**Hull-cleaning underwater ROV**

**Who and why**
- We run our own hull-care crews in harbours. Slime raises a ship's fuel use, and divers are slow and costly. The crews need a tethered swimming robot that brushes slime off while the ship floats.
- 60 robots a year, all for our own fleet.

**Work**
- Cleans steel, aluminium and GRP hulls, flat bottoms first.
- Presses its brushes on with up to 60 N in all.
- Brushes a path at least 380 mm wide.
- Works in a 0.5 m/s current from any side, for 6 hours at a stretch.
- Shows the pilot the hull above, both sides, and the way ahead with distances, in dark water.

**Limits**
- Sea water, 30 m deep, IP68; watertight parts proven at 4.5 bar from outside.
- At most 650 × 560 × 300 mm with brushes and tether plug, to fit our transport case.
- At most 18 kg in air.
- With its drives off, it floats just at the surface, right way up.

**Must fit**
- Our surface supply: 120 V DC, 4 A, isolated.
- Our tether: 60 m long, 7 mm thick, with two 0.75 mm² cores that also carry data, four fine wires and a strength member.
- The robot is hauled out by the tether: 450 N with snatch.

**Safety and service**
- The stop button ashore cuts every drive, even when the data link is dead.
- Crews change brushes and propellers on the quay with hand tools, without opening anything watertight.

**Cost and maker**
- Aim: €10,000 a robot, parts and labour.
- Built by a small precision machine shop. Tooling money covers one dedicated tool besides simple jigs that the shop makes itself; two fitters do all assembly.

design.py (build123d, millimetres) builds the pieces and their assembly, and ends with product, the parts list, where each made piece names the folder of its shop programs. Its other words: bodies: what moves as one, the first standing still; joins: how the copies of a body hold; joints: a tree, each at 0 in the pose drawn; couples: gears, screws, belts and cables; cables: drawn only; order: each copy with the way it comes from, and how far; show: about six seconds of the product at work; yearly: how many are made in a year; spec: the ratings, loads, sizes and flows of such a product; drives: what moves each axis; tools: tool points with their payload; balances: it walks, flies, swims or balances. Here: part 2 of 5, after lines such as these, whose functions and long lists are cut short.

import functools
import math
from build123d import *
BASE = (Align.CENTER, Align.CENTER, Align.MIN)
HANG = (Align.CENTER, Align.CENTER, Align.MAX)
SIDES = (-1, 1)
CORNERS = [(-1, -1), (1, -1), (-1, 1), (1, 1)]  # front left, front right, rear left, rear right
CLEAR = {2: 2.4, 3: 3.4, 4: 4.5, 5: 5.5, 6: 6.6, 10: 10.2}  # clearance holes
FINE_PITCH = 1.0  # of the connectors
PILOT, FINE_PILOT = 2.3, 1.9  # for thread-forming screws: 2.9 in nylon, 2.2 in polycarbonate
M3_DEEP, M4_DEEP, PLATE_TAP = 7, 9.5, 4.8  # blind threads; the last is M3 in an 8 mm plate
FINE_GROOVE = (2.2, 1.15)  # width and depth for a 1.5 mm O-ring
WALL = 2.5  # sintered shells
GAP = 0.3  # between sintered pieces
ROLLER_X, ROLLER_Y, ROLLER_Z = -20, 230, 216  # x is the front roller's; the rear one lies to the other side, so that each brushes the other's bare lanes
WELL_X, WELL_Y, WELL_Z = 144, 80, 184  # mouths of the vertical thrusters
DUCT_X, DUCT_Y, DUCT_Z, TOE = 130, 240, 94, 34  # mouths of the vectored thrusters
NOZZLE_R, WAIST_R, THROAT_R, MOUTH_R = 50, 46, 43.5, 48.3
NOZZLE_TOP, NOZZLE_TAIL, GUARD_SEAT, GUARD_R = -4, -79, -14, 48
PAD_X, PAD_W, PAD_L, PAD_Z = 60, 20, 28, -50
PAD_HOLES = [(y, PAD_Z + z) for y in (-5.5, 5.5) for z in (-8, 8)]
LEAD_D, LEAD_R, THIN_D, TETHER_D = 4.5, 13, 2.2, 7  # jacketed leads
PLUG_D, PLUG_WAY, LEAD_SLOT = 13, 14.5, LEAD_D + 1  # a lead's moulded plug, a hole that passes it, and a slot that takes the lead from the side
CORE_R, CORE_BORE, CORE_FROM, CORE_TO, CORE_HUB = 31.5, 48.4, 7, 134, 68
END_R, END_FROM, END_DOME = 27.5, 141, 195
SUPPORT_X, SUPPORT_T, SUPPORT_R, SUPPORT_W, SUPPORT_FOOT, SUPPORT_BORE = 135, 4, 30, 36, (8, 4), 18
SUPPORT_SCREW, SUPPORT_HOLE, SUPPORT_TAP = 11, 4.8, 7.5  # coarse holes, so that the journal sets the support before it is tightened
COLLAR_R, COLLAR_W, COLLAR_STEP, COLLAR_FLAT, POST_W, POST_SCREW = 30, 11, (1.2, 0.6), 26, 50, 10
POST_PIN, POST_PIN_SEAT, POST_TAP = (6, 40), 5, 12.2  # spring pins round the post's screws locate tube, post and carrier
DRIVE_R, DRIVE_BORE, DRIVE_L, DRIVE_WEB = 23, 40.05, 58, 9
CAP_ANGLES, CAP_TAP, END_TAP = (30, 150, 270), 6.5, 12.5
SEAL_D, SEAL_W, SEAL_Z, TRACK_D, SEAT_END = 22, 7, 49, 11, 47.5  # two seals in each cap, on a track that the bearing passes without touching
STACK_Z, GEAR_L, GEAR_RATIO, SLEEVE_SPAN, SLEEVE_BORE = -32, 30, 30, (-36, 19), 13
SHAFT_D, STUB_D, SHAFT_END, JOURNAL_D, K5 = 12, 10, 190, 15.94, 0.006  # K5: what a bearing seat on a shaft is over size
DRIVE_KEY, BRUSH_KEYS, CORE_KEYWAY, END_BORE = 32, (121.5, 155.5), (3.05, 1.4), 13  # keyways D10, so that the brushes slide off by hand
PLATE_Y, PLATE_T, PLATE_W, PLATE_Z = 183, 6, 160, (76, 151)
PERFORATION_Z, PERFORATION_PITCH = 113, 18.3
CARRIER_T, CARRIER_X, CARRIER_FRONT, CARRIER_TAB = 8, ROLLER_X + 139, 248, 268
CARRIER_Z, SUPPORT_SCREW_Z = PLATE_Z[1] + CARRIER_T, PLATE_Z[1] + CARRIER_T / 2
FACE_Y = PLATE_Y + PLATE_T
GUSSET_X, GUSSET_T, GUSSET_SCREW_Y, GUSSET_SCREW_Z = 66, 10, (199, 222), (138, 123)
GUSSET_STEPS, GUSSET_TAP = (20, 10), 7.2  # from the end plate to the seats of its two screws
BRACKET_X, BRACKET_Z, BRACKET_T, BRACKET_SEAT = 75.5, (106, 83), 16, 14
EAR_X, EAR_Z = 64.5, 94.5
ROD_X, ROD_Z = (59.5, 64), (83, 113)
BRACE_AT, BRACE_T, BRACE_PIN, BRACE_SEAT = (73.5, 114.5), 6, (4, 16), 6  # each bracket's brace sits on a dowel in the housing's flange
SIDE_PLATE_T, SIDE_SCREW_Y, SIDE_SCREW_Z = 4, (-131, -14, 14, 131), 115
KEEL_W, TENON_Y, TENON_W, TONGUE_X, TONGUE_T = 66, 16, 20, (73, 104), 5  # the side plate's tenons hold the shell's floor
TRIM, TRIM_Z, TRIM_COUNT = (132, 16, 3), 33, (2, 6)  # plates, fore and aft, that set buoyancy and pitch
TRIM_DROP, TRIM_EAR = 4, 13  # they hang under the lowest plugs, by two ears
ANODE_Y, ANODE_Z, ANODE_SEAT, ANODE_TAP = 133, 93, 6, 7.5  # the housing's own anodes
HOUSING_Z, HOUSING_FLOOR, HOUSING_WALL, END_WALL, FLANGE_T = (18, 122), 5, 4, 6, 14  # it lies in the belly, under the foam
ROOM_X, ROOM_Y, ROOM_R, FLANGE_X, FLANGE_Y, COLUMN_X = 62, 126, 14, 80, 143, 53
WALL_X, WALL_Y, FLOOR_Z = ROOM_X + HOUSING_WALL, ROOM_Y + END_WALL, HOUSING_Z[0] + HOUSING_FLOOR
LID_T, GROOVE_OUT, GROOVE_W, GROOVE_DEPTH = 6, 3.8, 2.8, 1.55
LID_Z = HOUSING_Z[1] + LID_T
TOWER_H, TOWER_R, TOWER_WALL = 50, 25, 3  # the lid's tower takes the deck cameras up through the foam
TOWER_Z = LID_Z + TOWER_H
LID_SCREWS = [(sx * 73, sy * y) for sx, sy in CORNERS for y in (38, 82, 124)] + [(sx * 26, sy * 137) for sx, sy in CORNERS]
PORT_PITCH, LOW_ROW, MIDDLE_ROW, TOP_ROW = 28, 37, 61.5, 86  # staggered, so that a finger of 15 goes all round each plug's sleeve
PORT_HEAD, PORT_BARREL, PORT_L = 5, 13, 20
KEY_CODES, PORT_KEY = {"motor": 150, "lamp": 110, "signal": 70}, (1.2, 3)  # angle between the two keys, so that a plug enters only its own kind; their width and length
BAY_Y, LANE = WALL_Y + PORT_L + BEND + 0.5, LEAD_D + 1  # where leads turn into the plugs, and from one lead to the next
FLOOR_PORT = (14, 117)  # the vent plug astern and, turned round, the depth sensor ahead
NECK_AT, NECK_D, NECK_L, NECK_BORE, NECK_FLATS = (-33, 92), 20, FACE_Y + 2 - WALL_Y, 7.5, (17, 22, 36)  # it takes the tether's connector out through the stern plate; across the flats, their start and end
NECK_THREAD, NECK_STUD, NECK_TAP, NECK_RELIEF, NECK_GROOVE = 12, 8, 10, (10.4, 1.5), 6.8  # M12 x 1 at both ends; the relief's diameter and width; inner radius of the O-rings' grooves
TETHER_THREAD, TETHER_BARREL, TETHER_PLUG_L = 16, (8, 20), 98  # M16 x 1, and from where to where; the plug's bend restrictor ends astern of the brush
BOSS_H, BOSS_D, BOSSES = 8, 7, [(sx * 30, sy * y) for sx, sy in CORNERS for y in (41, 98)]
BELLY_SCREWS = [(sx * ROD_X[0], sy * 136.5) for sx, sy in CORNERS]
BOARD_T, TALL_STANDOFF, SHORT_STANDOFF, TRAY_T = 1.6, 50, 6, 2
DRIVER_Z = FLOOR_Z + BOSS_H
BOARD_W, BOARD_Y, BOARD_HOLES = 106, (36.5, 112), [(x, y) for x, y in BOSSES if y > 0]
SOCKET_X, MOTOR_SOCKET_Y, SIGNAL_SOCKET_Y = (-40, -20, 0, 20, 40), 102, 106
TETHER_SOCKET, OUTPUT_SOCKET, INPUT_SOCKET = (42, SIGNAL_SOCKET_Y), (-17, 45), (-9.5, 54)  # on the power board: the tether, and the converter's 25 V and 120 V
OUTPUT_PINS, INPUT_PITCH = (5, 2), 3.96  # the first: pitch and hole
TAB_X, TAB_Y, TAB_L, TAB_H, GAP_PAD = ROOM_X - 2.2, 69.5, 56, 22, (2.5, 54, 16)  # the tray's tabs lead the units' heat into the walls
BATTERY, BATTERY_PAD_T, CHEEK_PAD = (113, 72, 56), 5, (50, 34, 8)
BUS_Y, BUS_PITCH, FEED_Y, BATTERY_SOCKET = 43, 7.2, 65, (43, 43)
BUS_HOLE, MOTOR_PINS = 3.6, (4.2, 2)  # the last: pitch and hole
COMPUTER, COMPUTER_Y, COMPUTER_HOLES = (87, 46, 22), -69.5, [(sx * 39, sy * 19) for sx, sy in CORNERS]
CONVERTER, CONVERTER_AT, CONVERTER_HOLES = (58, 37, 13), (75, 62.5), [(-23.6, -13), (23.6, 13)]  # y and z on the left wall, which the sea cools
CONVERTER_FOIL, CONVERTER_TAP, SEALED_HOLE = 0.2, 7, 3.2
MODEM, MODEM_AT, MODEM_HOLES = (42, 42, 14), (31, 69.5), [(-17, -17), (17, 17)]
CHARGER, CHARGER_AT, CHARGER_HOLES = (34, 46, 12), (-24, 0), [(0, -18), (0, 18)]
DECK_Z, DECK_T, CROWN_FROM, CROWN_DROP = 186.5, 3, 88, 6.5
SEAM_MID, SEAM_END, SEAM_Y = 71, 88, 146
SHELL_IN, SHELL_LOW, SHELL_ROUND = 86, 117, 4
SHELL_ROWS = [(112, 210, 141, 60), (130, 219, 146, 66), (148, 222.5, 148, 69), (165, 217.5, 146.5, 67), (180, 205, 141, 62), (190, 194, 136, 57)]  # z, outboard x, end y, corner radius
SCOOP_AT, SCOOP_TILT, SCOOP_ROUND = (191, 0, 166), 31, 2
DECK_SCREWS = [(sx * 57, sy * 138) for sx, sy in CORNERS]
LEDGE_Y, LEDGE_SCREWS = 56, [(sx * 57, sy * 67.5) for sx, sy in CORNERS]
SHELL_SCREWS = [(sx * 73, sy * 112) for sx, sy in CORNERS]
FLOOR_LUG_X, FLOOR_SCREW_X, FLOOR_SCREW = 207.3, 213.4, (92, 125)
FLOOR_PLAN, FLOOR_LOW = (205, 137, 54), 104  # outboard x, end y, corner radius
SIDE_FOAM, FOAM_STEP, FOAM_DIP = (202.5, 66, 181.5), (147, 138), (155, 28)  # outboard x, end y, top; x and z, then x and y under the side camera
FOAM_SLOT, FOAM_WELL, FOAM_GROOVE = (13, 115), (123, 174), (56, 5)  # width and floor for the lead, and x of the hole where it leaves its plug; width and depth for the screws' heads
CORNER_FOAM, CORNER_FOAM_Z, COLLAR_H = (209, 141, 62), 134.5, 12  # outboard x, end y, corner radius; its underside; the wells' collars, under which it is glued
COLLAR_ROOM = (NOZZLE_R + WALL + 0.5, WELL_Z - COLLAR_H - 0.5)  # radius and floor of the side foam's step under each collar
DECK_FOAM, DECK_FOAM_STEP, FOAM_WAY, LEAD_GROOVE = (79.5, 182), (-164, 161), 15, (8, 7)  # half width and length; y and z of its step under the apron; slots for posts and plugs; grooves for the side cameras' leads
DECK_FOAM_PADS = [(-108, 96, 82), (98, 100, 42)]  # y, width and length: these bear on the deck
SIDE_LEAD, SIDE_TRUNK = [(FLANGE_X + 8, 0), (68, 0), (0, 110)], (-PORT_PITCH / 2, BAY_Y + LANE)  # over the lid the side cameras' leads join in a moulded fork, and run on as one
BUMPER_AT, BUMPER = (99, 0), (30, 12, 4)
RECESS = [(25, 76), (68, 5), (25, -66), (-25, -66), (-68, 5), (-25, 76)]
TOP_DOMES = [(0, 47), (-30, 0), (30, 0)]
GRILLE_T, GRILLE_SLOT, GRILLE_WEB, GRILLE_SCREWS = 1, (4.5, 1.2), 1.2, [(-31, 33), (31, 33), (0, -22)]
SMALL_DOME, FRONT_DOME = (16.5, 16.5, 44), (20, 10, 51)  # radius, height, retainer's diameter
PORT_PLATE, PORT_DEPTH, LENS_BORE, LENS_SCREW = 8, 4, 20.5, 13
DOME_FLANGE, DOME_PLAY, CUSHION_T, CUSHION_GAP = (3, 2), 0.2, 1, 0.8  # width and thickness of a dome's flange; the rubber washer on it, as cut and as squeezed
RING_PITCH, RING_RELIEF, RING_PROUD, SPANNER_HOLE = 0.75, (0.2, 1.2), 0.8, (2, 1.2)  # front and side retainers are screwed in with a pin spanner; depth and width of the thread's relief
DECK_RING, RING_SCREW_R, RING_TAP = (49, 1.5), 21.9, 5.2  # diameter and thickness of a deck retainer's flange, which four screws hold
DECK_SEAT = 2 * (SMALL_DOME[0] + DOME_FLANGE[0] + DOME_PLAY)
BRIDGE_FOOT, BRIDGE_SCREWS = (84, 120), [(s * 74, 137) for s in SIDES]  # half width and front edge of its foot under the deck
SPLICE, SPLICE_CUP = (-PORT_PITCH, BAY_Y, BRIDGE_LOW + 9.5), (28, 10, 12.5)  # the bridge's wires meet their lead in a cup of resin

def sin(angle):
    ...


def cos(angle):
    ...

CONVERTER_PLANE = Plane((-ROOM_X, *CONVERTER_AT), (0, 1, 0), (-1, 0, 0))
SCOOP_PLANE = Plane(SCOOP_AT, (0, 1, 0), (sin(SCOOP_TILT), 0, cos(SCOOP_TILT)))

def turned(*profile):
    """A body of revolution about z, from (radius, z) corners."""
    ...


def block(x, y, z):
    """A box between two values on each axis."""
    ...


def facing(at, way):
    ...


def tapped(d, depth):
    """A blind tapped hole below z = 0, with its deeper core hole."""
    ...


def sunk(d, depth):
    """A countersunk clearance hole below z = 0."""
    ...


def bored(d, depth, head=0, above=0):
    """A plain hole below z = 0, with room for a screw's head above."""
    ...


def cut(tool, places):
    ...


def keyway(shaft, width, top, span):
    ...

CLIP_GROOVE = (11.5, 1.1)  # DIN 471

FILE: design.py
def make_journal():  # keyed to the shaft; runs in the support's bush
    bore, r = STUB_D / 2 + 0.025, JOURNAL_D / 2
    with BuildPart() as journal:
        add(turned((bore, CORE_TO), (r - 0.4, CORE_TO), (r, CORE_TO + 0.4), (r, END_FROM - 0.4), (r - 0.4, END_FROM), (bore, END_FROM)))
        add(keyway(STUB_D, *CORE_KEYWAY, (CORE_TO, END_FROM)), mode=Mode.SUBTRACT)
    return journal.part


def make_roller_support():
    """Its foot lies on the carrier, and it is screwed to the carrier's end from outboard."""
    drop, low = CARRIER_Z - ROLLER_Z, PLATE_Z[1] - ROLLER_Z
    with BuildPart() as support:
        with BuildSketch(Plane.XY.offset(SUPPORT_X)) as side:
            Circle(SUPPORT_R)
            with Locations((0, low / 2)):
                Rectangle(SUPPORT_W, -low)
            fillet([v for v in side.vertices() if low + 1 < v.Y < -1], 6)
        extrude(amount=SUPPORT_T)
        add(block((-SUPPORT_W / 2, SUPPORT_W / 2), (drop, drop + SUPPORT_FOOT[1]), (SUPPORT_X + SUPPORT_T - SUPPORT_FOOT[0], SUPPORT_X)))
        cut(bored(SUPPORT_BORE, SUPPORT_T), [(0, 0, SUPPORT_X + SUPPORT_T)])
        cut(bored(SUPPORT_HOLE, SUPPORT_T), [(s * SUPPORT_SCREW, SUPPORT_SCREW_Z - ROLLER_Z, SUPPORT_X + SUPPORT_T) for s in SIDES])
    return support.part


POST_T = 12


def make_centre_post():
    drop = CARRIER_Z - ROLLER_Z
    with BuildPart() as post:
        with BuildSketch() as side:
            Polygon((-POST_W / 2, drop), (POST_W / 2, drop), (POST_W / 2, -20), (POST_W / 2 - 1.5, -20), (17, -COLLAR_FLAT), (-17, -COLLAR_FLAT), (1.5 - POST_W / 2, -20), (-POST_W / 2, -20), align=None)
            fillet(side.vertices().filter_by_position(Axis.Y, -COLLAR_FLAT, -COLLAR_FLAT), 4.5)
        extrude(amount=POST_T / 2, both=True)
        cut(bored(*POST_PIN), [facing((s * POST_SCREW, drop, 0), (0, -1, 0)) for s in SIDES])
        add(block((-LEAD_SLOT / 2, LEAD_SLOT / 2), (drop, 0), (-LEAD_SLOT / 2, POST_T)), mode=Mode.SUBTRACT)  # the lead is laid in from the side
    return post.part


def make_motor_stack():  # frameless motor 40 x 8
    with BuildPart() as stack:
        add(turned((12.75, 0), (20, 0), (20, 8), (12.75, 8)))
        with PolarLocations(12.75, 12):
            Box(2.4, 1.2, 8, align=BASE, mode=Mode.SUBTRACT)
        for z in (-3.6, 8):  # end windings
            add(turned((14, z), (18.5, z), (18.5, z + 3.6), (14, z + 3.6)))
        add(turned((13.2, 11.6), (18.2, 11.6), (18.2, 12.8), (13.2, 12.8)))  # Hall sensors' board
    return stack.part


def make_motor_magnets():
    with BuildPart() as rotor:
        add(turned((8.5, -2), (12.35, -2), (12.35, 10), (8.5, 10)))
        with Locations((0, 0, -2)), PolarLocations(12.35, 14):
            Box(4.2, 0.5, 12, align=BASE, mode=Mode.SUBTRACT)
    return rotor.part


def make_gearbox_case():
    start = DRIVE_WEB + 2
    with BuildPart() as case:
        add(turned((11.5, DRIVE_WEB), (12.95, DRIVE_WEB), (12.95, start), (19.6, start), (20, start + 0.4), (20, DRIVE_WEB + GEAR_L), (13, DRIVE_WEB + GEAR_L), (13, SLEEVE_SPAN[1] + 1), (11.5, SLEEVE_SPAN[1] + 1)))
    return case.part


def make_gearbox_input():
    with BuildPart() as sun:
        add(turned((8.5, DRIVE_WEB), (9.8, DRIVE_WEB), (9.8, DRIVE_WEB + 2), (11, DRIVE_WEB + 2), (11, SLEEVE_SPAN[1] + 0.5), (8.5, SLEEVE_SPAN[1] + 0.5)))
    return sun.part


def make_gearbox_output():
    span = (SLEEVE_SPAN[1] + 0.8, DRIVE_WEB + GEAR_L)
    with BuildPart() as carrier:
        add(turned((SHAFT_D / 2 + 0.01, span[0]), (11, span[0]), (11, span[0] + 0.7), (12.9, span[0] + 0.7), (12.9, span[1]), (SHAFT_D / 2 + 0.01, span[1])))
        add(keyway(SHAFT_D, 4, 1.8, span), mode=Mode.SUBTRACT)
    return carrier.part


def make_shaft_seal():  # 11 x 22 x 7; the lip faces the sea at +z
    r = SEAL_D / 2
    with BuildPart() as seal:
        add(turned((r - 0.35, 0), (r, 0.7), (r, SEAL_W - 0.7), (r - 0.35, SEAL_W), (9.8, SEAL_W), (9.6, 6.65), (9.6, 2), (7.6, 2), (7.25, 3), (8.3, 4.6), (8, 6.2), (7.6, 6.65), (7.1, 6.65), (TRACK_D / 2, 5), (6.9, 2), (7.05, 0)))
    return seal.part


def make_circlip():  # DIN 471 12 x 1
    with BuildPart() as clip:
        with BuildSketch():
            with Locations((-0.4, 0)):
                Circle(7.45)
            with Locations((7, 0)):
                RectangleRounded(4, 7.4, 1.5)
            Circle(CLIP_GROOVE[0] / 2, mode=Mode.SUBTRACT)
            Rectangle(12, 1.2, align=(Align.MIN, Align.CENTER), mode=Mode.SUBTRACT)
        extrude(amount=1)
    return clip.part


def make_key(width, length):  # DIN 6885 A
    with BuildPart() as key:
        with BuildSketch(Plane.YZ):
            SlotOverall(length, width, rotation=90)
        extrude(amount=width)
    return key.part


# Frame

CARRIER_WINDOWS = [[(-124, -240), (-96, -240), (-76, -228), (-76, -216), (-124, -216)], [(76, -228), (96, -243), (102, -243), (102, -219), (76, -219)]]
CARRIER_POCKETS = [[(-58, -242), (-34, -242), (-34, -216), (-58, -216)], [(-6, -242), (36, -242), (56, -234), (56, -216), (-6, -216)], [(-56, -210), (56, -210), (56, -195), (-56, -195)]]
CARRIER_HOLES = [(-81, -242), (-70, -238), (70, -242), (69, -261), (85, -262), (112, -262)]
CARRIER_FLOOR, SMALL_HOLE, LEAD_HOLE, GROMMET_ROOM, KEYHOLE_X = 3, 3.5, 8, 12, 24
GUSSET_SCREWS = [(s * GUSSET_X, -y) for s in SIDES for y in GUSSET_SCREW_Y]
POST_SCREWS = [(ROLLER_X, s * POST_SCREW - ROLLER_Y) for s in SIDES]
SUPPORT_SEATS = [facing((ROLLER_X + sx * SUPPORT_X, s * SUPPORT_SCREW - ROLLER_Y, SUPPORT_SCREW_Z), (sx, 0, 0)) for sx in (1, -1) for s in SIDES]


def rounded(corners, radius):
    with BuildSketch(mode=Mode.PRIVATE) as shape:
        Polygon(*corners, align=None)
        fillet(shape.vertices(), radius)
    return shape.sketch


def keyhole():
    """The roller's plug passes the round end, and its lead slides along the slot to the middle.."""
    with BuildSketch(mode=Mode.PRIVATE) as way:
        Circle(LEAD_HOLE / 2)
        Rectangle(KEYHOLE_X, LEAD_SLOT, align=(Align.MIN, Align.CENTER))
        with Locations((KEYHOLE_X, 0)):
            Circle(PLUG_WAY / 2)
    return way.sketch


def make_roller_carrier():
    """Drawn in place at the front."""
    left, right = ROLLER_X - SUPPORT_X, ROLLER_X + SUPPORT_X
    with BuildPart() as carrier:
        with BuildSketch(Plane.XY.offset(PLATE_Z[1])) as plan:
            Polygon((left, -CARRIER_FRONT), (62, -CARRIER_FRONT), (62, -CARRIER_TAB), (CARRIER_X, -CARRIER_TAB), (CARRIER_X, -CARRIER_FRONT - 4), (right, -CARRIER_FRONT - 4),
                    (right, -209), (98, -209), (78, -FACE_Y), (-78, -FACE_Y), (-98, -209), (left, -209), align=None)
            fillet([v for v in plan.vertices() if abs(v.X) == 98 or (v.X, v.Y) == (62, -CARRIER_FRONT)], 4)
            fillet(plan.vertices().sort_by_distance((right, -CARRIER_FRONT - 4, 0))[0], 3.3)
            with Locations((99.5, -CARRIER_TAB), (46, -CARRIER_FRONT - 3)):  # notches
                SlotOverall(16, 12, rotation=90, mode=Mode.SUBTRACT)
            for window in CARRIER_WINDOWS:
                add(rounded(window, 3.5), mode=Mode.SUBTRACT)
        extrude(amount=CARRIER_T, dir=(0, 0, 1))
        with BuildSketch(Plane.XY.offset(CARRIER_Z)):
            for pocket in CARRIER_POCKETS:
                add(rounded(pocket, 3.5))
        extrude(amount=CARRIER_FLOOR - CARRIER_T, mode=Mode.SUBTRACT)
        cut(bored(SMALL_HOLE, CARRIER_T), [(x, y, CARRIER_Z) for x, y in CARRIER_HOLES])
        extrude(Pos(ROLLER_X, -ROLLER_Y, CARRIER_Z) * keyhole(), amount=CARRIER_T, dir=(0, 0, -1), mode=Mode.SUBTRACT)
        cut(bored(GROMMET_ROOM, CARRIER_T - PLATE_T), [(ROLLER_X, -ROLLER_Y, CARRIER_Z)])  # takes the lead's grommet
        cut(sunk(4, CARRIER_T), [(x, y, CARRIER_Z) for x, y in GUSSET_SCREWS])
        cut(sunk(4, CARRIER_T), [facing((x, y, PLATE_Z[1]), (0, 0, -1)) for x, y in POST_SCREWS])
        cut(bored(POST_PIN[0], POST_PIN_SEAT), [(x, y, CARRIER_Z) for x, y in POST_SCREWS])
        cut(tapped(4, SUPPORT_TAP), SUPPORT_SEATS)
    return carrier.part


def make_gusset():
    """Its back, at y = 0, bears on the end plate; its top, at z = 0, under the carrier."""
    (upper, lower), (deep, shallow) = [z - PLATE_Z[1] for z in GUSSET_SCREW_Z], GUSSET_STEPS
    with BuildPart() as gusset:
        with BuildSketch(Plane.YZ) as side:
            Polygon((0, 0), (-42, 0), (-42, -3), (-36, -6.5), (-deep, -6.5), (-deep, upper - 5), (-shallow, lower + 6), (-shallow, lower - 5), (0, lower - 5), align=None)
            fillet([v for v in side.vertices() if (v.X, v.Y) in ((-deep, -6.5), (-shallow, lower + 6))], 2.2)
        extrude(amount=GUSSET_T / 2, both=True)
        cut(bored(CLEAR[4], deep), [facing((0, -deep, upper), (0, -1, 0)), facing((0, -shallow, lower), (0, -1, 0))])
        cut(tapped(4, GUSSET_TAP), [(0, FACE_Y - y, 0) for y in GUSSET_SCREW_Y])
    return gusset.part


PLATE_TAPS = [(s * x, z) for s in SIDES for x, z in [*[(GUSSET_X, z) for z in GUSSET_SCREW_Z], *[(BRACKET_X, z) for z in BRACKET_Z]]]
EARS = [(s * EAR_X, EAR_Z) for s in SIDES]
RODS = [(s * x, z) for s in SIDES for x, z in zip(ROD_X, ROD_Z)]
PERFORATIONS = [(k * PERFORATION_PITCH, PERFORATION_Z) for k in range(-3, 4)]
PLATE_LEAD_Z, EYE_AT, ANODE_AT, NECK_HOLE = 134, (27.5, 121), (-44, 132), NECK_D + 0.5
BOW_NOTCH, STERN_NOTCH, NOTCH_TOP = (-51, 51), (-17, 51), 105  # a hand reaches the upper plugs through these


def plate_blank(notch):
    """Drawn in place at the front."""
    with BuildPart(mode=Mode.PRIVATE) as plate:
        with BuildSketch(Plane.XZ.offset(PLATE_Y)):
            with Locations((0, sum(PLATE_Z) / 2)):
                RectangleRounded(PLATE_W, PLATE_Z[1] - PLATE_Z[0], 3)
            for places, d in ((PERFORATIONS, SMALL_HOLE), (PLATE_TAPS, 4), ([(0, PLATE_LEAD_Z)], LEAD_HOLE)):
                with Locations(*places):
                    Circle(d / 2, mode=Mode.SUBTRACT)
            with Locations((0, PLATE_Z[1])):  # the roller's lead is laid in from above
                Rectangle(LEAD_SLOT, 2 * (PLATE_Z[1] - PLATE_LEAD_Z), mode=Mode.SUBTRACT)
            with Locations((sum(notch) / 2, PLATE_Z[0])):
                RectangleRounded(notch[1] - notch[0], 2 * (NOTCH_TOP - PLATE_Z[0]), 6, mode=Mode.SUBTRACT)
        extrude(amount=PLATE_T)
        cut(sunk(4, PLATE_T), [facing((x, -FACE_Y, z), (0, -1, 0)) for x, z in RODS])
    return plate.part


def make_end_plate():
    with BuildPart() as plate:
        add(plate_blank(BOW_NOTCH))
        cut(bored(4, PLATE_T), [facing((x, -FACE_Y, z), (0, -1, 0)) for x, z in EARS])
    return plate.part


def make_stern_plate():  # has holes for the tether's neck and eye, and for the anode
    with BuildPart() as plate:
        add(plate_blank(STERN_NOTCH))
        for (x, z), d in ((NECK_AT, NECK_HOLE), (EYE_AT, CLEAR[6]), (ANODE_AT, 4)):
            cut(bored(d, PLATE_T), [facing((x, -FACE_Y, z), (0, -1, 0))])
    return plate.part


SIDE_PAD_HOLES = [(s * WELL_Y + y, WELL_Z + z) for s in SIDES for y, z in PAD_HOLES]


def make_side_plate():
    """Carries two vertical thrusters and the shell's floor."""
    top, neck, keel = WELL_Z + PAD_Z + PAD_L / 2, HOUSING_Z[1] + 2, FLOOR_LOW + 2
    half = [(FLANGE_Y - 4, keel), (FLANGE_Y - 4, neck), (WELL_Y + 13, top), (WELL_Y - 13, top), (KEEL_W / 2, neck)]
    with BuildPart() as plate:
        with BuildSketch(Plane.YZ.offset(FLANGE_X)):
            add(rounded(half + [(-y, z) for y, z in reversed(half)], 3))
            with Locations(*[(s * TENON_Y, keel) for s in SIDES]):
                RectangleRounded(TENON_W, 2 * TONGUE_T + 2, 1.5)
            with Locations(*[(y, SIDE_SCREW_Z) for y in SIDE_SCREW_Y]):
                Circle(CLEAR[4] / 2, mode=Mode.SUBTRACT)
        extrude(amount=SIDE_PLATE_T, dir=(1, 0, 0))
        cut(sunk(3, SIDE_PLATE_T), [facing((FLANGE_X, y, z), (-1, 0, 0)) for y, z in SIDE_PAD_HOLES])
    return plate.part


def make_trim_weight():
    end, low, bilge = TRIM[0] / 2, -TRIM_DROP - TRIM[1], 6
    half = [(end - bilge, low), (end, low + bilge), (end, TRIM_EAR / 2), (end - TRIM_EAR, TRIM_EAR / 2), (end - TRIM_EAR, -TRIM_DROP)]
    with BuildPart() as weight:
        with BuildSketch():
            add(rounded(half + [(-x, y) for x, y in reversed(half)], 3))
            with GridLocations(2 * ROD_X[0], 0, 2, 1):
                Circle(CLEAR[4] / 2, mode=Mode.SUBTRACT)
        extrude(amount=TRIM[2])
    return weight.part


# Pressure housing

BOW_PORTS = [*[(k * PORT_PITCH, LOW_ROW, "signal") for k in (-1, 0, 1)], *[(k * PORT_PITCH / 2, MIDDLE_ROW, "motor") for k in (-3, -1, 1, 3)],
             (0, TOP_ROW, "motor"), *[(k * PORT_PITCH, TOP_ROW, "lamp") for k in (1, -1)]]  # range sensors and cameras; thrusters; roller and lamps
WALL_PORTS = (BOW_PORTS, BOW_PORTS[:-1])  # the rear wall is the front one turned round, with the tether's neck in place of the last port
FLOOR_PORTS = [facing((s * FLOOR_PORT[0], s * FLOOR_PORT[1], HOUSING_Z[0]), (0, 0, -1)) for s in SIDES]
NECK = Plane((-NECK_AT[0], WALL_Y, NECK_AT[1]), (1, 0, 0), (0, 1, 0)).location
CONVERTER_SEATS = [CONVERTER_PLANE.location * Pos(x, y, HOUSING_WALL) for x, y in CONVERTER_HOLES]
BRACE_SEATS = [facing((sx * BRACE_AT[0], sy * FLANGE_Y, BRACE_AT[1]), (0, sy, 0)) for sx, sy in CORNERS]
ANODE_PADS = [facing((s * WALL_X, s * ANODE_Y, ANODE_Z), (s, 0, 0)) for s in SIDES]
TRIM_SCREWS = [(s * ROD_X[0], TRIM_Z) for s in SIDES]


def end_recess():
    """Each end wall is thinned to this outline, which leaves bosses for the frame rods and the trim weights."""
    low, top = HOUSING_Z[0] - 10, HOUSING_Z[1] - FLANGE_T
    half = [(COLUMN_X, low), (COLUMN_X, TRIM_Z + 7), (WALL_X + 12, TRIM_Z + 7), (WALL_X + 12, ROD_Z[0] - 7), (COLUMN_X, ROD_Z[0] - 7), (COLUMN_X, top)]
    return rounded(half + [(-x, z) for x, z in reversed(half)], 5.5)


def lid_seal_line(offset):
    with BuildSketch(mode=Mode.PRIVATE) as line:
        RectangleRounded(2 * (ROOM_X + GROOVE_OUT + offset), 2 * (ROOM_Y + GROOVE_OUT + offset), ROOM_R + GROOVE_OUT + offset)
    return line.sketch


def seal_groove(inner, top):
    """For a 1.5 mm O-ring in a face."""
    outer, floor = inner + FINE_GROOVE[0], top - FINE_GROOVE[1]
    return turned((inner, top), (inner, floor), (outer, floor), (outer, top))


def make_housing():
    low, top = HOUSING_Z
    with BuildPart() as housing:
        with BuildSketch(Plane.XY.offset(low)):
            RectangleRounded(2 * WALL_X, 2 * FLANGE_Y, 3)
        extrude(amount=top - low)
        with BuildSketch(Plane.XY.offset(top)):
            RectangleRounded(2 * FLANGE_X, 2 * FLANGE_Y, 4)
        extrude(amount=-FLANGE_T)
        for s in SIDES:
            extrude(Plane((0, s * WALL_Y, 0), (-s, 0, 0), (0, s, 0)) * end_recess(), amount=20, dir=(0, s, 0), mode=Mode.SUBTRACT)
        with BuildSketch(Plane.XY.offset(top)):
            RectangleRounded(2 * ROOM_X, 2 * ROOM_Y, ROOM_R)
        extrude(amount=FLOOR_Z - top, mode=Mode.SUBTRACT)
        with Locations(*[(x, y, FLOOR_Z) for x, y in BOSSES]):
            Cylinder(BOSS_D / 2, BOSS_H, align=BASE)
        with BuildSketch(Plane.XY.offset(top)):  # groove for a 2 mm O-ring
            add(lid_seal_line(GROOVE_W / 2))
            add(lid_seal_line(-GROOVE_W / 2), mode=Mode.SUBTRACT)
        extrude(amount=-GROOVE_DEPTH, mode=Mode.SUBTRACT)
        cut(tapped(3, M3_DEEP), [(x, y, DRIVER_Z) for x, y in BOSSES])
        cut(tapped(4, M4_DEEP), [(x, y, top) for x, y in LID_SCREWS])
        cut(tapped(4, M4_DEEP), [facing((x, y, low), (0, 0, -1)) for x, y in BELLY_SCREWS])
        cut(tapped(4, M4_DEEP), [facing((s * FLANGE_X, y, SIDE_SCREW_Z), (s, 0, 0)) for s in SIDES for y in SIDE_SCREW_Y])
        cut(tapped(4, M4_DEEP), [facing((x, s * FLANGE_Y, z), (0, s, 0)) for s in SIDES for x, z in RODS + TRIM_SCREWS])
        cut(tapped(4, ANODE_TAP), ANODE_PADS)
        cut(bored(BRACE_PIN[0], BRACE_SEAT), BRACE_SEATS)
        cut(bored(10, END_WALL + 1), [facing((-s * x, s * WALL_Y, z), (0, s, 0)) for s, ports in zip(SIDES, WALL_PORTS) for x, z, _ in ports] + FLOOR_PORTS)
        for tool in (bored(NECK_THREAD, END_WALL + 1), seal_groove(NECK_GROOVE, 0)):
            cut(tool, [NECK])
        cut(bored(SEALED_HOLE, HOUSING_WALL), CONVERTER_SEATS)
    return housing.part


def make_tether_neck():  # its stud is screwed into the rear wall, and the tether's connector into its other end
    r, stud, core, (relief, wide), (across, start, end) = NECK_D / 2, NECK_THREAD / 2, (NECK_THREAD - FINE_PITCH) / 2, NECK_RELIEF, NECK_FLATS
    with BuildPart() as neck:
        add(turned((NECK_BORE / 2, -NECK_STUD), (stud - 0.7, -NECK_STUD), (stud, 0.7 - NECK_STUD), (stud, -wide), (relief / 2, -wide), (relief / 2, 0), (r, 0), (r, NECK_L - 0.5), (r - 0.5, NECK_L),
                   (stud, NECK_L), (stud, NECK_L - NECK_TAP), (core, NECK_L - NECK_TAP), (core, END_WALL), (NECK_BORE / 2, END_WALL)))
        for s in SIDES:
            add(block((-r, r), (s * across / 2, s * r), (start, end)), mode=Mode.SUBTRACT)
    return neck.part


def ring_seat(d):
    """A fine thread for a retainer below z = 0, with its relief."""
    deep, wide = RING_RELIEF
    return turned((0, 0), (d / 2, 0), (d / 2, wide - PORT_DEPTH), (d / 2 + deep, wide - PORT_DEPTH), (d / 2 + deep, -PORT_DEPTH), (0, -PORT_DEPTH))


def dome_port(dome, seat):
    """A dome's seat below z = 0, with the O-ring's groove, the lens's bore and the camera's two screws."""
    with BuildPart(mode=Mode.PRIVATE) as port:
        add(seat)
        add(seal_groove(dome[0] - 0.3, -PORT_DEPTH))
        Cylinder(LENS_BORE / 2, PORT_PLATE, align=HANG)
        with Locations(*[(s * LENS_SCREW, 0, 0) for s in SIDES]):
            Cylinder(1, PORT_PLATE, align=HANG)
    return port.part


RING_SCREWS = [(RING_SCREW_R * cos(a), RING_SCREW_R * sin(a)) for a in range(45, 360, 90)]
DECK_RING_SCREWS = [(x + u, y + v) for x, y in TOP_DOMES for u, v in RING_SCREWS]


def tower_plan(r):
    with BuildSketch(mode=Mode.PRIVATE) as plan:
        Polygon(*TOP_DOMES, align=None)
        offset(amount=r)
    return plan.sketch


def make_lid():
    with BuildPart() as lid:
        with BuildSketch(Plane.XY.offset(LID_Z)):
            RectangleRounded(2 * FLANGE_X, 2 * FLANGE_Y, 4)
        extrude(amount=-LID_T)
        extrude(Plane.XY.offset(LID_Z) * tower_plan(TOWER_R), amount=TOWER_H, dir=(0, 0, 1))
        extrude(Plane.XY.offset(TOWER_Z - PORT_PLATE) * tower_plan(TOWER_R - TOWER_WALL), amount=TOWER_H, dir=(0, 0, -1), mode=Mode.SUBTRACT)
        cut(dome_port(SMALL_DOME, bored(DECK_SEAT, PORT_DEPTH)), [(x, y, TOWER_Z) for x, y in TOP_DOMES])
        cut(tapped(2, RING_TAP), [(x, y, TOWER_Z) for x, y in DECK_RING_SCREWS])
        cut(sunk(4, LID_T), [(x, y, LID_Z) for x, y in LID_SCREWS])
        cut(bored(4, LID_T), [(x, y, LID_Z) for x, y in SHELL_SCREWS + BRIDGE_SCREWS])
        cut(bored(3, LID_T), [(x, y, LID_Z) for x, y in DECK_SCREWS])
        cut(tapped(3, PLATE_TAP), [(x, y, TOWER_Z) for x, y in GRILLE_SCREWS])
    return lid.part


def make_cord_ring(line, cord):
    """An O-ring that lies along a closed line."""
    path = line.wire()
    with BuildPart() as ring:
        with BuildSketch(Plane(path @ 0, z_dir=path % 0)):
            Circle(cord / 2)
        sweep(path=path)
    return ring.part


def make_dome(dome):
    """A glass dome on a flange that stands on z = 0."""
    (r, height, _), (wide, thick) = dome, DOME_FLANGE
    outer = (r * r + height * height) / (2 * height)
    centre = thick + height - outer
    inner = math.sqrt((outer - thick) ** 2 - (thick - centre) ** 2)
    with BuildPart() as glass:
        with BuildSketch(Plane.XZ):
            with BuildLine():
                RadiusArc((0, thick + height), (r, thick), outer)
                Polyline((r, thick), (r + wide, thick), (r + wide, 0), (inner, 0), (inner, thick))
                RadiusArc((inner, thick), (0, height), thick - outer)
                Line((0, height), (0, thick + height))
            make_face()
        revolve(axis=Axis.Z)
    return glass.part


LIP_Z = DOME_FLANGE[1] + CUSHION_GAP  # a retainer's lip over the seat's floor


def make_cushion(dome):  # lies between the glass and the retainer's lip
    with BuildPart() as cushion:
        with BuildSketch():
            Circle(dome[0] + DOME_FLANGE[0])
            Circle(dome[0] + 0.3, mode=Mode.SUBTRACT)
        extrude(amount=CUSHION_T)
    return cushion.part


def retainer_lip(dome, top):
    return [(dome[0] + 2, top), (dome[0] + 0.4, top - 1.6), (dome[0] + 0.4, LIP_Z)]


def spanner_holes(dome):
    return [Rot(0, 0, a) * Pos(dome[0] + DOME_FLANGE[0] + DOME_PLAY, 0, PORT_DEPTH + RING_PROUD) for a in (0, 180)]


def threaded_retainer(dome):
    """It is screwed down onto the seat's floor, at z = 0, so the glass bears only the cushion's squeeze."""
    skirt, outer, top = dome[0] + DOME_FLANGE[0] + DOME_PLAY, dome[2] / 2, PORT_DEPTH + RING_PROUD
    with BuildPart() as ring:
        add(turned((skirt, 0), (outer - 0.5, 0), (outer, 0.5), (outer, top - 0.5), (outer - 0.5, top), *retainer_lip(dome, top), (skirt, LIP_Z)))
        cut(bored(*SPANNER_HOLE), spanner_holes(dome))
    return ring.part


def make_front_retainer():
    return threaded_retainer(FRONT_DOME)


def make_side_retainer():
    return threaded_retainer(SMALL_DOME)


def make_deck_retainer():
    """Its flange is screwed down onto the tower, and its spigot squeezes the cushion; the seat's floor is z = 0."""
    spigot, outer, top = DECK_SEAT / 2 - 0.1, DECK_RING[0] / 2, PORT_DEPTH + DECK_RING[1]
    with BuildPart() as ring:
        add(turned((spigot - 0.3, LIP_Z), (spigot, LIP_Z + 0.3), (spigot, PORT_DEPTH), (outer, PORT_DEPTH), (outer, top - 0.3), (outer - 0.3, top), *retainer_lip(SMALL_DOME, top)))
        cut(sunk(2, DECK_RING[1]), [(x, y, top) for x, y in RING_SCREWS])
    return ring.part

def make_camera():
    """A 4K board camera with an M12 fisheye; its flange's face is z = 0."""
    with BuildPart() as camera:
        add(turned((0, -2), (16, -2), (16, 0), (7, 0), (7, 3), (10, 4.5), (10, 10), (8.6, 10), (8, 9), (6.5, 9), (0, 9)))
        with Locations((0, 0, 2)):
            Sphere(9.5, arc_size1=40, align=None)
        with Locations((0, 0, -2)):
            Cylinder(10, 8, align=HANG)
        cut(bored(CLEAR[2], 2), [(s * LENS_SCREW, 0, 0) for s in SIDES])
    return camera.part


def grille_slots():
    """Slanted slots in the part of the grille that the deck leaves open: (x, y) of their middles."""
    (long, wide), (along, across) = GRILLE_SLOT, [size + GRILLE_WEB for size in GRILLE_SLOT]
    spots = [(u * cos(60) - v * sin(60), u * sin(60) + v * cos(60)) for row in range(-28, 29) for k in range(-12, 13) for u, v in [(along * (k + row % 2 / 2), across * row)]]
    inside = lambda x, y: -59 < y < 69 and abs(x) < 59 - 0.62 * abs(y - 5)
    ends = lambda x, y: [(x + k * cos(60), y + k * sin(60)) for k in ((wide - long) / 2, 0, (long - wide) / 2)]
    free = lambda x, y: all(math.dist(end, p) > DECK_RING[0] / 2 + 2.1 for end in ends(x, y) for p in TOP_DOMES) and all(math.dist((x, y), p) > 6 for p in GRILLE_SCREWS)
    return [p for p in spots if inside(*p) and free(*p)]


def make_grille():
    with BuildPart() as grille:
        with BuildSketch():
            add(rounded(RECESS, 6))
            with Locations(*TOP_DOMES):
                Circle(DECK_RING[0] / 2 + 0.4, mode=Mode.SUBTRACT)
            with Locations(*GRILLE_SCREWS):
                Circle(CLEAR[3] / 2, mode=Mode.SUBTRACT)
            with Locations(*grille_slots()):
                SlotOverall(*GRILLE_SLOT, rotation=60, mode=Mode.SUBTRACT)
        extrude(amount=GRILLE_T, dir=(0, 0, 1))
    return grille.part


def port_groove():
    return turned((5.3, 0), (7.4, 0), (7.4, FINE_GROOVE[1]), (5.3, FINE_GROOVE[1]))


def make_penetrator():
    """Its head bears on z = 0 and holds an O-ring. It is shut by its seal and its cable."""
    with BuildPart() as body:
        add(hexagon(16, 0, 6))
        add(turned((0, -12), (4.2, -12), (5, -11.2), (5, 0), (6.5, 0), (6.5, PORT_L - 1.5), (5, PORT_L), (0, PORT_L)))
        add(port_groove(), mode=Mode.SUBTRACT)
    return body.part


def make_port_body(length):
    """A bulkhead connector, vent plug or depth sensor: it is screwed into the wall from outside, and its flange holds an O-ring."""
    with BuildPart() as body:
        add(turned((0, -END_WALL), (4.4, -END_WALL), (5, 0.6 - END_WALL), (5, 0), (8.25, 0), (8.25, 2), (5, 2), (5, length - 0.6), (4.4, length), (0, length)))
        add(hexagon(13, 2, PORT_HEAD))
        add(port_groove(), mode=Mode.SUBTRACT)
    return body.part


def port_keys(kind, play=0.0):
    (wide, long), angles = PORT_KEY, (0, KEY_CODES[kind])
    return [Rot(0, 0, a) * block((3.6 - play, 5.2), (-wide / 2 - play, wide / 2 + play), (PORT_BARREL - long - play, PORT_BARREL + 1)) for a in angles]


def make_connector(kind):
    with BuildPart() as connector:
        add(make_port_body(PORT_BARREL))
        add(port_keys(kind, 0.1), mode=Mode.SUBTRACT)
    return connector.part


def make_wet_plug(kind):
    """Its sleeve is screwed onto the connector's barrel."""
    r = PLUG_D / 2
    with BuildPart() as plug:
        add(turned((5, PORT_HEAD), (r, PORT_HEAD), (r, PORT_L - 4), (r - 2, PORT_L), (0, PORT_L), (0, PORT_BARREL + 1), (5, PORT_BARREL + 1)))
        add(port_keys(kind))
    return plug.part


def make_tether_connector():
    """Like the others, but so much larger that no other plug fits it, and its plug fits no other."""
    stud, barrel, (start, end) = NECK_THREAD / 2, TETHER_THREAD / 2, TETHER_BARREL
    with BuildPart() as connector:
        add(turned((0, -NECK_STUD), (stud - 0.6, -NECK_STUD), (stud, 0.6 - NECK_STUD), (stud, 0), (NECK_D / 2, 0), (NECK_D / 2, 3), (barrel, 3), (barrel, end - 0.6), (barrel - 0.6, end), (0, end)))
        add(hexagon(17, 3, start))
        add(seal_groove(NECK_GROOVE, FINE_GROOVE[1]), mode=Mode.SUBTRACT)
    return connector.part


def make_tether_plug():  # a ribbed bend restrictor is moulded on behind its sleeve
    barrel, (start, end), r, rib = TETHER_THREAD / 2, TETHER_BARREL, NECK_D / 2, TETHER_D / 2 + 1
    with BuildPart() as plug:
        add(turned((barrel, start), (r, start), (r, end + 6), (7.5, end + 9), (7.5, end + 20), (rib + 0.6, TETHER_PLUG_L), (0, TETHER_PLUG_L), (0, end + 1), (barrel, end + 1)))
        cut(turned((rib, 0), (r, 0), (r, 2.5), (rib, 2.5)), [(0, 0, z) for z in range(end + 22, TETHER_PLUG_L - 5, 6)])
    return plug.part


# Electronics

def board_outline():
    with BuildSketch(mode=Mode.PRIVATE) as outline:
        with Locations((0, sum(BOARD_Y) / 2)):
            RectangleRounded(BOARD_W, BOARD_Y[1] - BOARD_Y[0], 3)
        with Locations(*BOARD_HOLES):
            Circle(1.6, mode=Mode.SUBTRACT)
    return outline.sketch


def make_driver_board():
    with BuildPart() as board:
        extrude(board_outline(), amount=BOARD_T)
        with Locations((0, BUS_Y)), GridLocations(BUS_PITCH, 0, 2, 1):
            Hole(BUS_HOLE / 2)
        with Locations(*[(x, MOTOR_SOCKET_Y) for x in SOCKET_X]), GridLocations(MOTOR_PINS[0], 0, 3, 1):
            Hole(MOTOR_PINS[1] / 2)
    return board.part


def make_power_board():
    with BuildPart() as board:
        extrude(board_outline(), amount=BOARD_T)
        with Locations(BATTERY_SOCKET, (0, BUS_Y), (0, FEED_Y)), GridLocations(BUS_PITCH, 0, 2, 1):
            Hole(BUS_HOLE / 2)
        with Locations(OUTPUT_SOCKET), GridLocations(OUTPUT_PINS[0], 0, 2, 1):
            Hole(OUTPUT_PINS[1] / 2)
    return board.part


def make_control_board():
    with BuildPart() as board:
        extrude(board_outline(), amount=BOARD_T)
    return board.part


UNIT_SCREWS = [(x + u, y + v) for (x, y), holes in (((0, COMPUTER_Y), COMPUTER_HOLES), (MODEM_AT, MODEM_HOLES)) for u, v in holes]
CHARGER_SCREWS = [(CHARGER_AT[0] + u, CHARGER_AT[1] + v) for u, v in CHARGER_HOLES]


def tray_plan(tabs_to):
    with BuildSketch(mode=Mode.PRIVATE) as plan:
        RectangleRounded(BOARD_W, 2 * BOARD_Y[1] - 16, 5)
        with GridLocations(0, 2 * TAB_Y, 1, 2):
            Rectangle(2 * tabs_to, TAB_L)
        with Locations(*BOSSES, *UNIT_SCREWS, *CHARGER_SCREWS):
            Circle(CLEAR[3] / 2, mode=Mode.SUBTRACT)
        with GridLocations(0, 77, 1, 2):  # leads come up here, in front of the upper boards
            RectangleRounded(51, 17, 2, mode=Mode.SUBTRACT)
        with Locations((-CHARGER_AT[0], 0)):  # and the battery's here
            RectangleRounded(36, 48, 5, mode=Mode.SUBTRACT)
    return plan.sketch


def make_tray():
    bend = TAB_X - 2 * TRAY_T
    with BuildPart() as tray:
        extrude(tray_plan(bend), amount=TRAY_T)
        with BuildSketch(Plane.XZ.offset(TAB_Y), Plane.XZ.offset(-TAB_Y)):
            with BuildLine():
                outer, inner = [CenterArc((bend, 2 * TRAY_T), r, 270, 90) for r in (2 * TRAY_T, TRAY_T)]
                Polyline(outer @ 1, (TAB_X, TAB_H), (TAB_X - TRAY_T, TAB_H), inner @ 1)
                Line(inner @ 0, outer @ 0)
            make_face()
            mirror(about=Plane.YZ)
        extrude(amount=TAB_L / 2, both=True)
    return tray.part


def make_gap_pad(size):  # as sold, before it is squeezed
    with BuildPart() as pad:
        Box(*size)
    return pad.part


def make_battery():
    with BuildPart() as pack:
        with BuildSketch(Plane.XZ):
            with Locations((0, BATTERY[2] / 2)):
                RectangleRounded(BATTERY[0], BATTERY[2], 9)
        extrude(amount=BATTERY[1] / 2, both=True)
    return pack.part


def make_battery_pad():
    with BuildPart() as pad:
        with BuildSketch():
            RectangleRounded(96, 62, 3)
            with GridLocations(48, 1, 2, 1):
                RectangleRounded(36, 48, 5, mode=Mode.SUBTRACT)
        extrude(amount=BATTERY_PAD_T)
    return pad.part


def make_cheek_pad():
    with BuildPart() as pad:
        with BuildSketch():
            RectangleRounded(*CHEEK_PAD[:2], 3)
        extrude(amount=CHEEK_PAD[2])
    return pad.part


def make_unit(size, holes, depth=6):
    """A bought module that is held by its base plate, at z = 0."""
    with BuildPart() as unit:
        with BuildSketch():
            RectangleRounded(size[0], size[1], 2)
        extrude(amount=-size[2])
        cut(bored(3, depth), [(x, y, 0) for x, y in holes])
    return unit.part


def make_converter_foil():
    with BuildPart() as foil:
        with BuildSketch():
            RectangleRounded(*CONVERTER[:2], 2)
            with Locations(*CONVERTER_HOLES):
                Circle(CLEAR[3] / 2, mode=Mode.SUBTRACT)
        extrude(amount=-CONVERTER_FOIL)
    return foil.part


# Shells

def shell_skin(inset=0.0):
    """The right side shell as a solid: a loft of plans, under the deck's crown."""
    with BuildPart(mode=Mode.PRIVATE) as skin:
        for z, x, y, radius in SHELL_ROWS:
            with BuildSketch(Plane.XY.offset(z)) as plan:
                Polygon((48, inset - y), (x - inset * 1.15, inset - y), (x - inset * 1.15, y - inset), (48, y - inset), align=None)
                fillet(plan.vertices().group_by(Axis.X)[-1], radius - inset)
        loft()
        with BuildSketch(Plane.XZ):
            with BuildLine():
                crown = TangentArc((CROWN_FROM, DECK_Z - inset), (225, DECK_Z - inset - CROWN_DROP), tangent=(1, 0))
                Polyline(crown @ 1, (225, ROLLER_Z), (40, ROLLER_Z), (40, DECK_Z - inset), crown @ 0)
            make_face()
        extrude(amount=160, both=True, mode=Mode.SUBTRACT)
        fillet([e for e in skin.edges(Select.NEW) if e.center().X > 50], SHELL_ROUND - inset)
    return skin.part


def scoop(grow=0.0):
    """The dish round the side camera."""
    with BuildPart(mode=Mode.PRIVATE) as dish:
        for height, wide, long in ((-grow, 44 + grow, 56 + grow), (30, 152 + 4 * grow, 100 + 4 * grow)):
            with BuildSketch(SCOOP_PLANE.offset(height)):
                with Locations((0, -2 if height <= 0 else -20)):
                    RectangleRounded(wide, long, 7 if height <= 0 else 16)
        loft(ruled=True)
    return dish.part


def deck_outline(grow=0.0):
    with BuildSketch(mode=Mode.PRIVATE) as outline:
        Polygon(*[(s * (x + grow), s * y) for s in (1, -1) for x, y in ((SEAM_END, -190), (SEAM_END, -SEAM_Y), (SEAM_MID, 0), (SEAM_END, SEAM_Y), (SEAM_END, 190))], align=None)
    return outline.sketch


CAN_R, CAN_DEPTH, CAN_SHELF, CAN_BORE, CAN_GROOVE, CAN_SCREW, CAN_TAP = 24, 37, 8.5, 32.4, 17.4, 16, 5  # side camera's can
CAN_ROOM, CAN_WELL = 31, (32, 21)  # depth, length and width of the room for the camera, its plug and a loop of slack


def make_side_shell():
    """Drawn in place on the right; turned round, it is the left one."""
    under = DECK_Z - DECK_T
    wells = [(WELL_X, s * WELL_Y, WELL_Z) for s in SIDES]
    with BuildPart(mode=Mode.PRIVATE) as room:
        add(shell_skin(WALL))
        add(block((SHELL_IN - 45, 200), (-100, 100), (SHELL_LOW - 13, SHELL_LOW - 3)))
        add(scoop(WALL), mode=Mode.SUBTRACT)
        cut(turned((0, 10), (NOZZLE_R + WALL, 10), (NOZZLE_R + WALL, -COLLAR_H), (0, -COLLAR_H)), wells)
        cut(bored(2 * CAN_R + 2 * WALL, CAN_DEPTH + WALL + 1), [SCOOP_PLANE.location])
        add(block((BUMPER_AT[0] - 9, BUMPER_AT[0] + 9), (-25, 25), (under - 1, DECK_Z)), mode=Mode.SUBTRACT)
        for s in SIDES:  # pads for the floor's lugs
            add(block((FLOOR_LUG_X, 230), (s * FLOOR_SCREW[0] - 5, s * FLOOR_SCREW[0] + 5), (DUCT_Z, FLOOR_SCREW[1] + 5)), mode=Mode.SUBTRACT)
    with BuildPart() as shell:
        add(shell_skin())
        add(scoop(), mode=Mode.SUBTRACT)
        fillet(shell.edges(Select.NEW), SCOOP_ROUND)
        add(room.part, mode=Mode.SUBTRACT)
        with BuildSketch(Plane.YZ):  # the lower edge rises toward both ends
            Polygon((-160, DUCT_Z), (160, DUCT_Z), (160, SHELL_LOW + 16), (104, SHELL_LOW), (-104, SHELL_LOW), (-160, SHELL_LOW + 16), align=None)
        extrude(amount=240, dir=(1, 0, 0), mode=Mode.SUBTRACT)
        add(block((0, SHELL_IN), (-160, 160), (DUCT_Z, TOWER_Z + 2)), mode=Mode.SUBTRACT)
        extrude(Plane.XY.offset(TOWER_Z) * deck_outline(GAP), amount=20, dir=(0, 0, 1), mode=Mode.SUBTRACT)
        for s in SIDES:  # ledges that lie on the posts and the foam, under the deck
            with BuildSketch(Plane.XY.offset(TOWER_Z)):
                add(rounded([(51, s * 61), (SHELL_IN + 1, s * LEDGE_Y), (SHELL_IN + 1, s * 119), (66, s * 119), (66, s * 84), (51, s * 74)], 2))
            extrude(amount=under - TOWER_Z, dir=(0, 0, 1))
            add(block((SHELL_IN - 1.5, SHELL_IN + 1), (s * 58, s * 117), (under - 1, under + 1.5)))
        cut(turned((0, -13), (NOZZLE_R + 0.8, -13), (NOZZLE_R + GAP, -11), (NOZZLE_R + GAP, NOZZLE_TOP + 0.2), (MOUTH_R, NOZZLE_TOP + 0.2), (MOUTH_R + 0.3, -2), (MOUTH_R + 3, 3), (0, 3)), wells)
        cut(bored(2 * CAN_R + 0.4, CAN_DEPTH + 5), [SCOOP_PLANE * Pos(0, 0, 5)])
        cut(bored(CLEAR[3], 5), [SCOOP_PLANE * Pos(s * CAN_SCREW, 0, -CAN_DEPTH) for s in SIDES])
        cut(bored(18, 5), [SCOOP_PLANE * Pos(0, 0, -CAN_DEPTH)])
        cut(bored(CLEAR[4], 8), [(x, y, under) for x, y in SHELL_SCREWS if x > 0])
        cut(bored(4, 8), [(x, y, under) for x, y in LEDGE_SCREWS if x > 0])  # M3 inserts
        cut(bored(3.2, 10, 6, 10), [facing((FLOOR_SCREW_X, s * FLOOR_SCREW[0], FLOOR_SCREW[1]), (1, 0, 0)) for s in SIDES])
        with BuildSketch(Plane.YZ.offset(SHELL_ROWS[2][1] - 1.5)):  # finger notches
            with Locations(*[(s * 76, SHELL_ROWS[2][0] + 2) for s in SIDES]):
                RectangleRounded(24, 10, 1.5)
        extrude(amount=5, mode=Mode.SUBTRACT)
        with BuildSketch(Plane.XY.offset(DECK_Z - 1)):
            with Locations((BUMPER_AT[0], 0)):
                SlotOverall(BUMPER[0] + 0.4, BUMPER[1] + 0.4, rotation=90)
        extrude(amount=3, mode=Mode.SUBTRACT)
    return shell.part


def floor_plan(inset=0.0):
    x, y, radius = FLOOR_PLAN
    with BuildSketch(mode=Mode.PRIVATE) as plan:
        Polygon((SHELL_IN - inset, inset - y), (x - inset, inset - y), (x - inset, y - inset), (SHELL_IN - inset, y - inset), align=None)
        fillet(plan.vertices().group_by(Axis.X)[-1], radius - inset)
    return plan.sketch


def make_shell_floor():
    """A tub that closes the side shell from below. Its rail is a handhold: the tongue pulls on the side plate, and the foam bears on it."""
    with BuildPart() as floor:
        extrude(Plane.XY.offset(FLOOR_LOW) * floor_plan(), amount=SHELL_LOW + 17 - FLOOR_LOW, dir=(0, 0, 1))
        fillet([e for e in floor.edges().group_by(Axis.Z)[0] if e.center().X > SHELL_IN + 1], 4)
        extrude(Plane.XY.offset(FLOOR_LOW + 2) * floor_plan(2), amount=40, dir=(0, 0, 1), mode=Mode.SUBTRACT)
        add(block((SHELL_IN - 1, 230), (-FLOOR_SCREW[0] + 6, FLOOR_SCREW[0] - 6), (SHELL_LOW, 160)), mode=Mode.SUBTRACT)
        with BuildSketch(Plane.XZ):
            add(rounded([(203, SHELL_LOW - GAP), (213, SHELL_LOW - GAP), (210, SHELL_LOW - 16), (203, SHELL_LOW - 16)], 1.2))
        extrude(amount=94, both=True)
        for s in SIDES:
            add(block((FLOOR_LUG_X - 9, FLOOR_LUG_X), (s * FLOOR_SCREW[0] - 4, s * FLOOR_SCREW[0] + 4), (FLOOR_LOW + 4, FLOOR_SCREW[1] + 4)))
            add(block((SHELL_IN, WELL_X), (s * WELL_Y - PAD_W / 2 - 1, s * WELL_Y + PAD_W / 2 + 1), (FLOOR_LOW - 1, SHELL_LOW)), mode=Mode.SUBTRACT)  # passes the nozzle's pad
        add(block(TONGUE_X, (-KEEL_W / 2, KEEL_W / 2), (FLOOR_LOW + 2 - TONGUE_T, FLOOR_LOW + 2)))
        with Locations(*[(FLANGE_X + SIDE_PLATE_T / 2, s * TENON_Y, FLOOR_LOW) for s in SIDES]):
            Box(SIDE_PLATE_T + 2 * GAP, TENON_W + 1, 20, mode=Mode.SUBTRACT)
        cut(bored(2 * NOZZLE_R + 1, 60), [(WELL_X, s * WELL_Y, SHELL_LOW + 30) for s in SIDES])
        cut(bored(PILOT, 9), [facing((FLOOR_LUG_X, s * FLOOR_SCREW[0], FLOOR_SCREW[1]), (1, 0, 0)) for s in SIDES])
    return floor.part


def side_foam_plan():
    (x, y, _), plate = SIDE_FOAM, FLANGE_X + SIDE_PLATE_T
    with BuildSketch(mode=Mode.PRIVATE) as plan:
        Polygon((plate, -y), (x, -y), (x, y), (plate, y), align=None)
        with Locations(*[(WELL_X, s * WELL_Y) for s in SIDES]):
            Circle(NOZZLE_R + 0.5, mode=Mode.SUBTRACT)
        with Locations((plate + FOAM_GROOVE[1] - 11, 0)):
            SlotOverall(FOAM_GROOVE[0], 22, rotation=90, mode=Mode.SUBTRACT)
    return plan.sketch


def collar_rooms():
    """Where the side foam passes under the shell's collars and ledges."""
    with BuildSketch(mode=Mode.PRIVATE) as rooms:
        with Locations(*[(WELL_X, s * WELL_Y) for s in SIDES]):
            Circle(COLLAR_ROOM[0])
        with Locations(*[(SHELL_IN, s * WELL_Y) for s in SIDES]):
            Rectangle(30, 2 * (WELL_Y - LEDGE_Y + 1))
    return rooms.sketch


def make_side_foam():  # rigid closed-cell foam
    low, top = FLOOR_LOW + 2, SIDE_FOAM[2]
    with BuildPart() as foam:
        extrude(Plane.XY.offset(low) * side_foam_plan(), amount=top - low, dir=(0, 0, 1))
        add(block((FOAM_STEP[0], 230), (-90, 90), (FOAM_STEP[1], top)), mode=Mode.SUBTRACT)
        extrude(Plane.XY.offset(COLLAR_ROOM[1]) * collar_rooms(), amount=top - COLLAR_ROOM[1], dir=(0, 0, 1), mode=Mode.SUBTRACT)
        with BuildSketch(Plane.XY.offset(FOAM_SLOT[1])):
            with Locations((FOAM_DIP[0] + 30, 0)):
                RectangleRounded(60, 2 * FOAM_DIP[1], 11)
        extrude(amount=40, mode=Mode.SUBTRACT)
        add(block((FLANGE_X, 230), (-FOAM_SLOT[0] / 2, FOAM_SLOT[0] / 2), (FOAM_SLOT[1], top)), mode=Mode.SUBTRACT)  # way of the side camera's lead
        with BuildSketch(Plane.XY.offset(low)):
            with Locations((sum(FOAM_WELL) / 2, 0)):
                SlotOverall(FOAM_WELL[1] - FOAM_WELL[0], FOAM_SLOT[0] - 0.4)
        extrude(amount=FOAM_SLOT[1] - low, mode=Mode.SUBTRACT)
    return foam.part


def make_corner_foam():
    """Lies round a vertical thruster, under the shell."""
    (x, y, radius), inner, near = CORNER_FOAM, SHELL_IN + 3, SIDE_FOAM[1] + 2
    with BuildPart() as foam:
        with BuildSketch() as plan:
            Polygon((inner, WELL_Y + PAD_W / 2 + 2), (WELL_X, WELL_Y), (WELL_X, near), (x, near), (x, y), (inner, y), align=None)
            fillet(plan.vertices().sort_by_distance((x, y, 0))[0], radius)
            with Locations((WELL_X, WELL_Y)):
                Circle(NOZZLE_R + 0.5, mode=Mode.SUBTRACT)
        extrude(amount=WELL_Z - COLLAR_H - CORNER_FOAM_Z, dir=(0, 0, 1))
    return foam.part


def deck_foam_plan():
    x, y = DECK_FOAM
    with BuildSketch(mode=Mode.PRIVATE) as plan:
        RectangleRounded(2 * x, 2 * y, 4)
        add(tower_plan(TOWER_R + 0.5), mode=Mode.SUBTRACT)
        with Locations(*[(math.copysign(x, u), v) for u, v in SHELL_SCREWS + BRIDGE_SCREWS]):
            SlotOverall(23, FOAM_WAY, mode=Mode.SUBTRACT)
        with Locations(*DECK_SCREWS, SPLICE[:2]):
            Circle(FOAM_WAY / 2, mode=Mode.SUBTRACT)
        with GridLocations(0, 2 * y, 1, 2):  # the rollers' leads
            SlotCenterToCenter(2 * (y - BAY_Y), FOAM_WAY, rotation=90, mode=Mode.SUBTRACT)
    return plan.sketch


def lead_grooves():
    """Under the deck foam, with a round at the turn of each lead and at their fork."""
    with BuildSketch(mode=Mode.PRIVATE) as grooves:
        for start, end in zip(SIDE_LEAD, SIDE_LEAD[1:]):
            SlotCenterPoint((Vector(start) + Vector(end)) / 2, end, LEAD_GROOVE[0])
        with Locations(Vector(SIDE_LEAD[1]) + (3, 2), SIDE_LEAD[-1]):
            Circle(LEAD_GROOVE[0])
        mirror(about=Plane.YZ)
        SlotCenterPoint((Vector(SIDE_LEAD[-1]) + Vector(SIDE_TRUNK)) / 2, SIDE_TRUNK, LEAD_GROOVE[0])
    return grooves.sketch


def make_deck_foam():  # rigid closed-cell foam, shut in between lid and deck round the tower
    with BuildPart() as foam:
        extrude(Plane.XY.offset(LID_Z) * deck_foam_plan(), amount=TOWER_H, dir=(0, 0, 1))
        with BuildSketch(Plane.XY.offset(TOWER_Z)):
            for y, width, length in DECK_FOAM_PADS:
                with Locations((0, y)):
                    RectangleRounded(width, length, 4)
        extrude(amount=DECK_Z - DECK_T - TOWER_Z)
        add(block((-FLANGE_X, FLANGE_X), (-PLATE_Y, DECK_FOAM_STEP[0]), (DECK_FOAM_STEP[1], TOWER_Z)), mode=Mode.SUBTRACT)
        extrude(Plane.XY.offset(LID_Z) * lead_grooves(), amount=LEAD_GROOVE[1], dir=(0, 0, 1), mode=Mode.SUBTRACT)
    return foam.part


def make_camera_can():  # its front is z = 0
    with BuildPart() as can:
        Cylinder(CAN_R, CAN_DEPTH, align=HANG)
        chamfer(can.edges().filter_by(GeomType.CIRCLE), 0.5)
        add([ring_seat(SMALL_DOME[2]), seal_groove(CAN_GROOVE, -PORT_DEPTH), bored(CAN_BORE, CAN_SHELF), bored(10, CAN_DEPTH)], mode=Mode.SUBTRACT)
        with BuildSketch():
            SlotOverall(*CAN_WELL, rotation=90)
        extrude(amount=-CAN_ROOM, mode=Mode.SUBTRACT)
        cut(tapped(2, CAN_TAP), [(s * LENS_SCREW, 0, -CAN_SHELF) for s in SIDES])
        cut(tapped(3, CAP_TAP), [facing((s * CAN_SCREW, 0, -CAN_DEPTH), (0, 0, -1)) for s in SIDES])
    return can.part
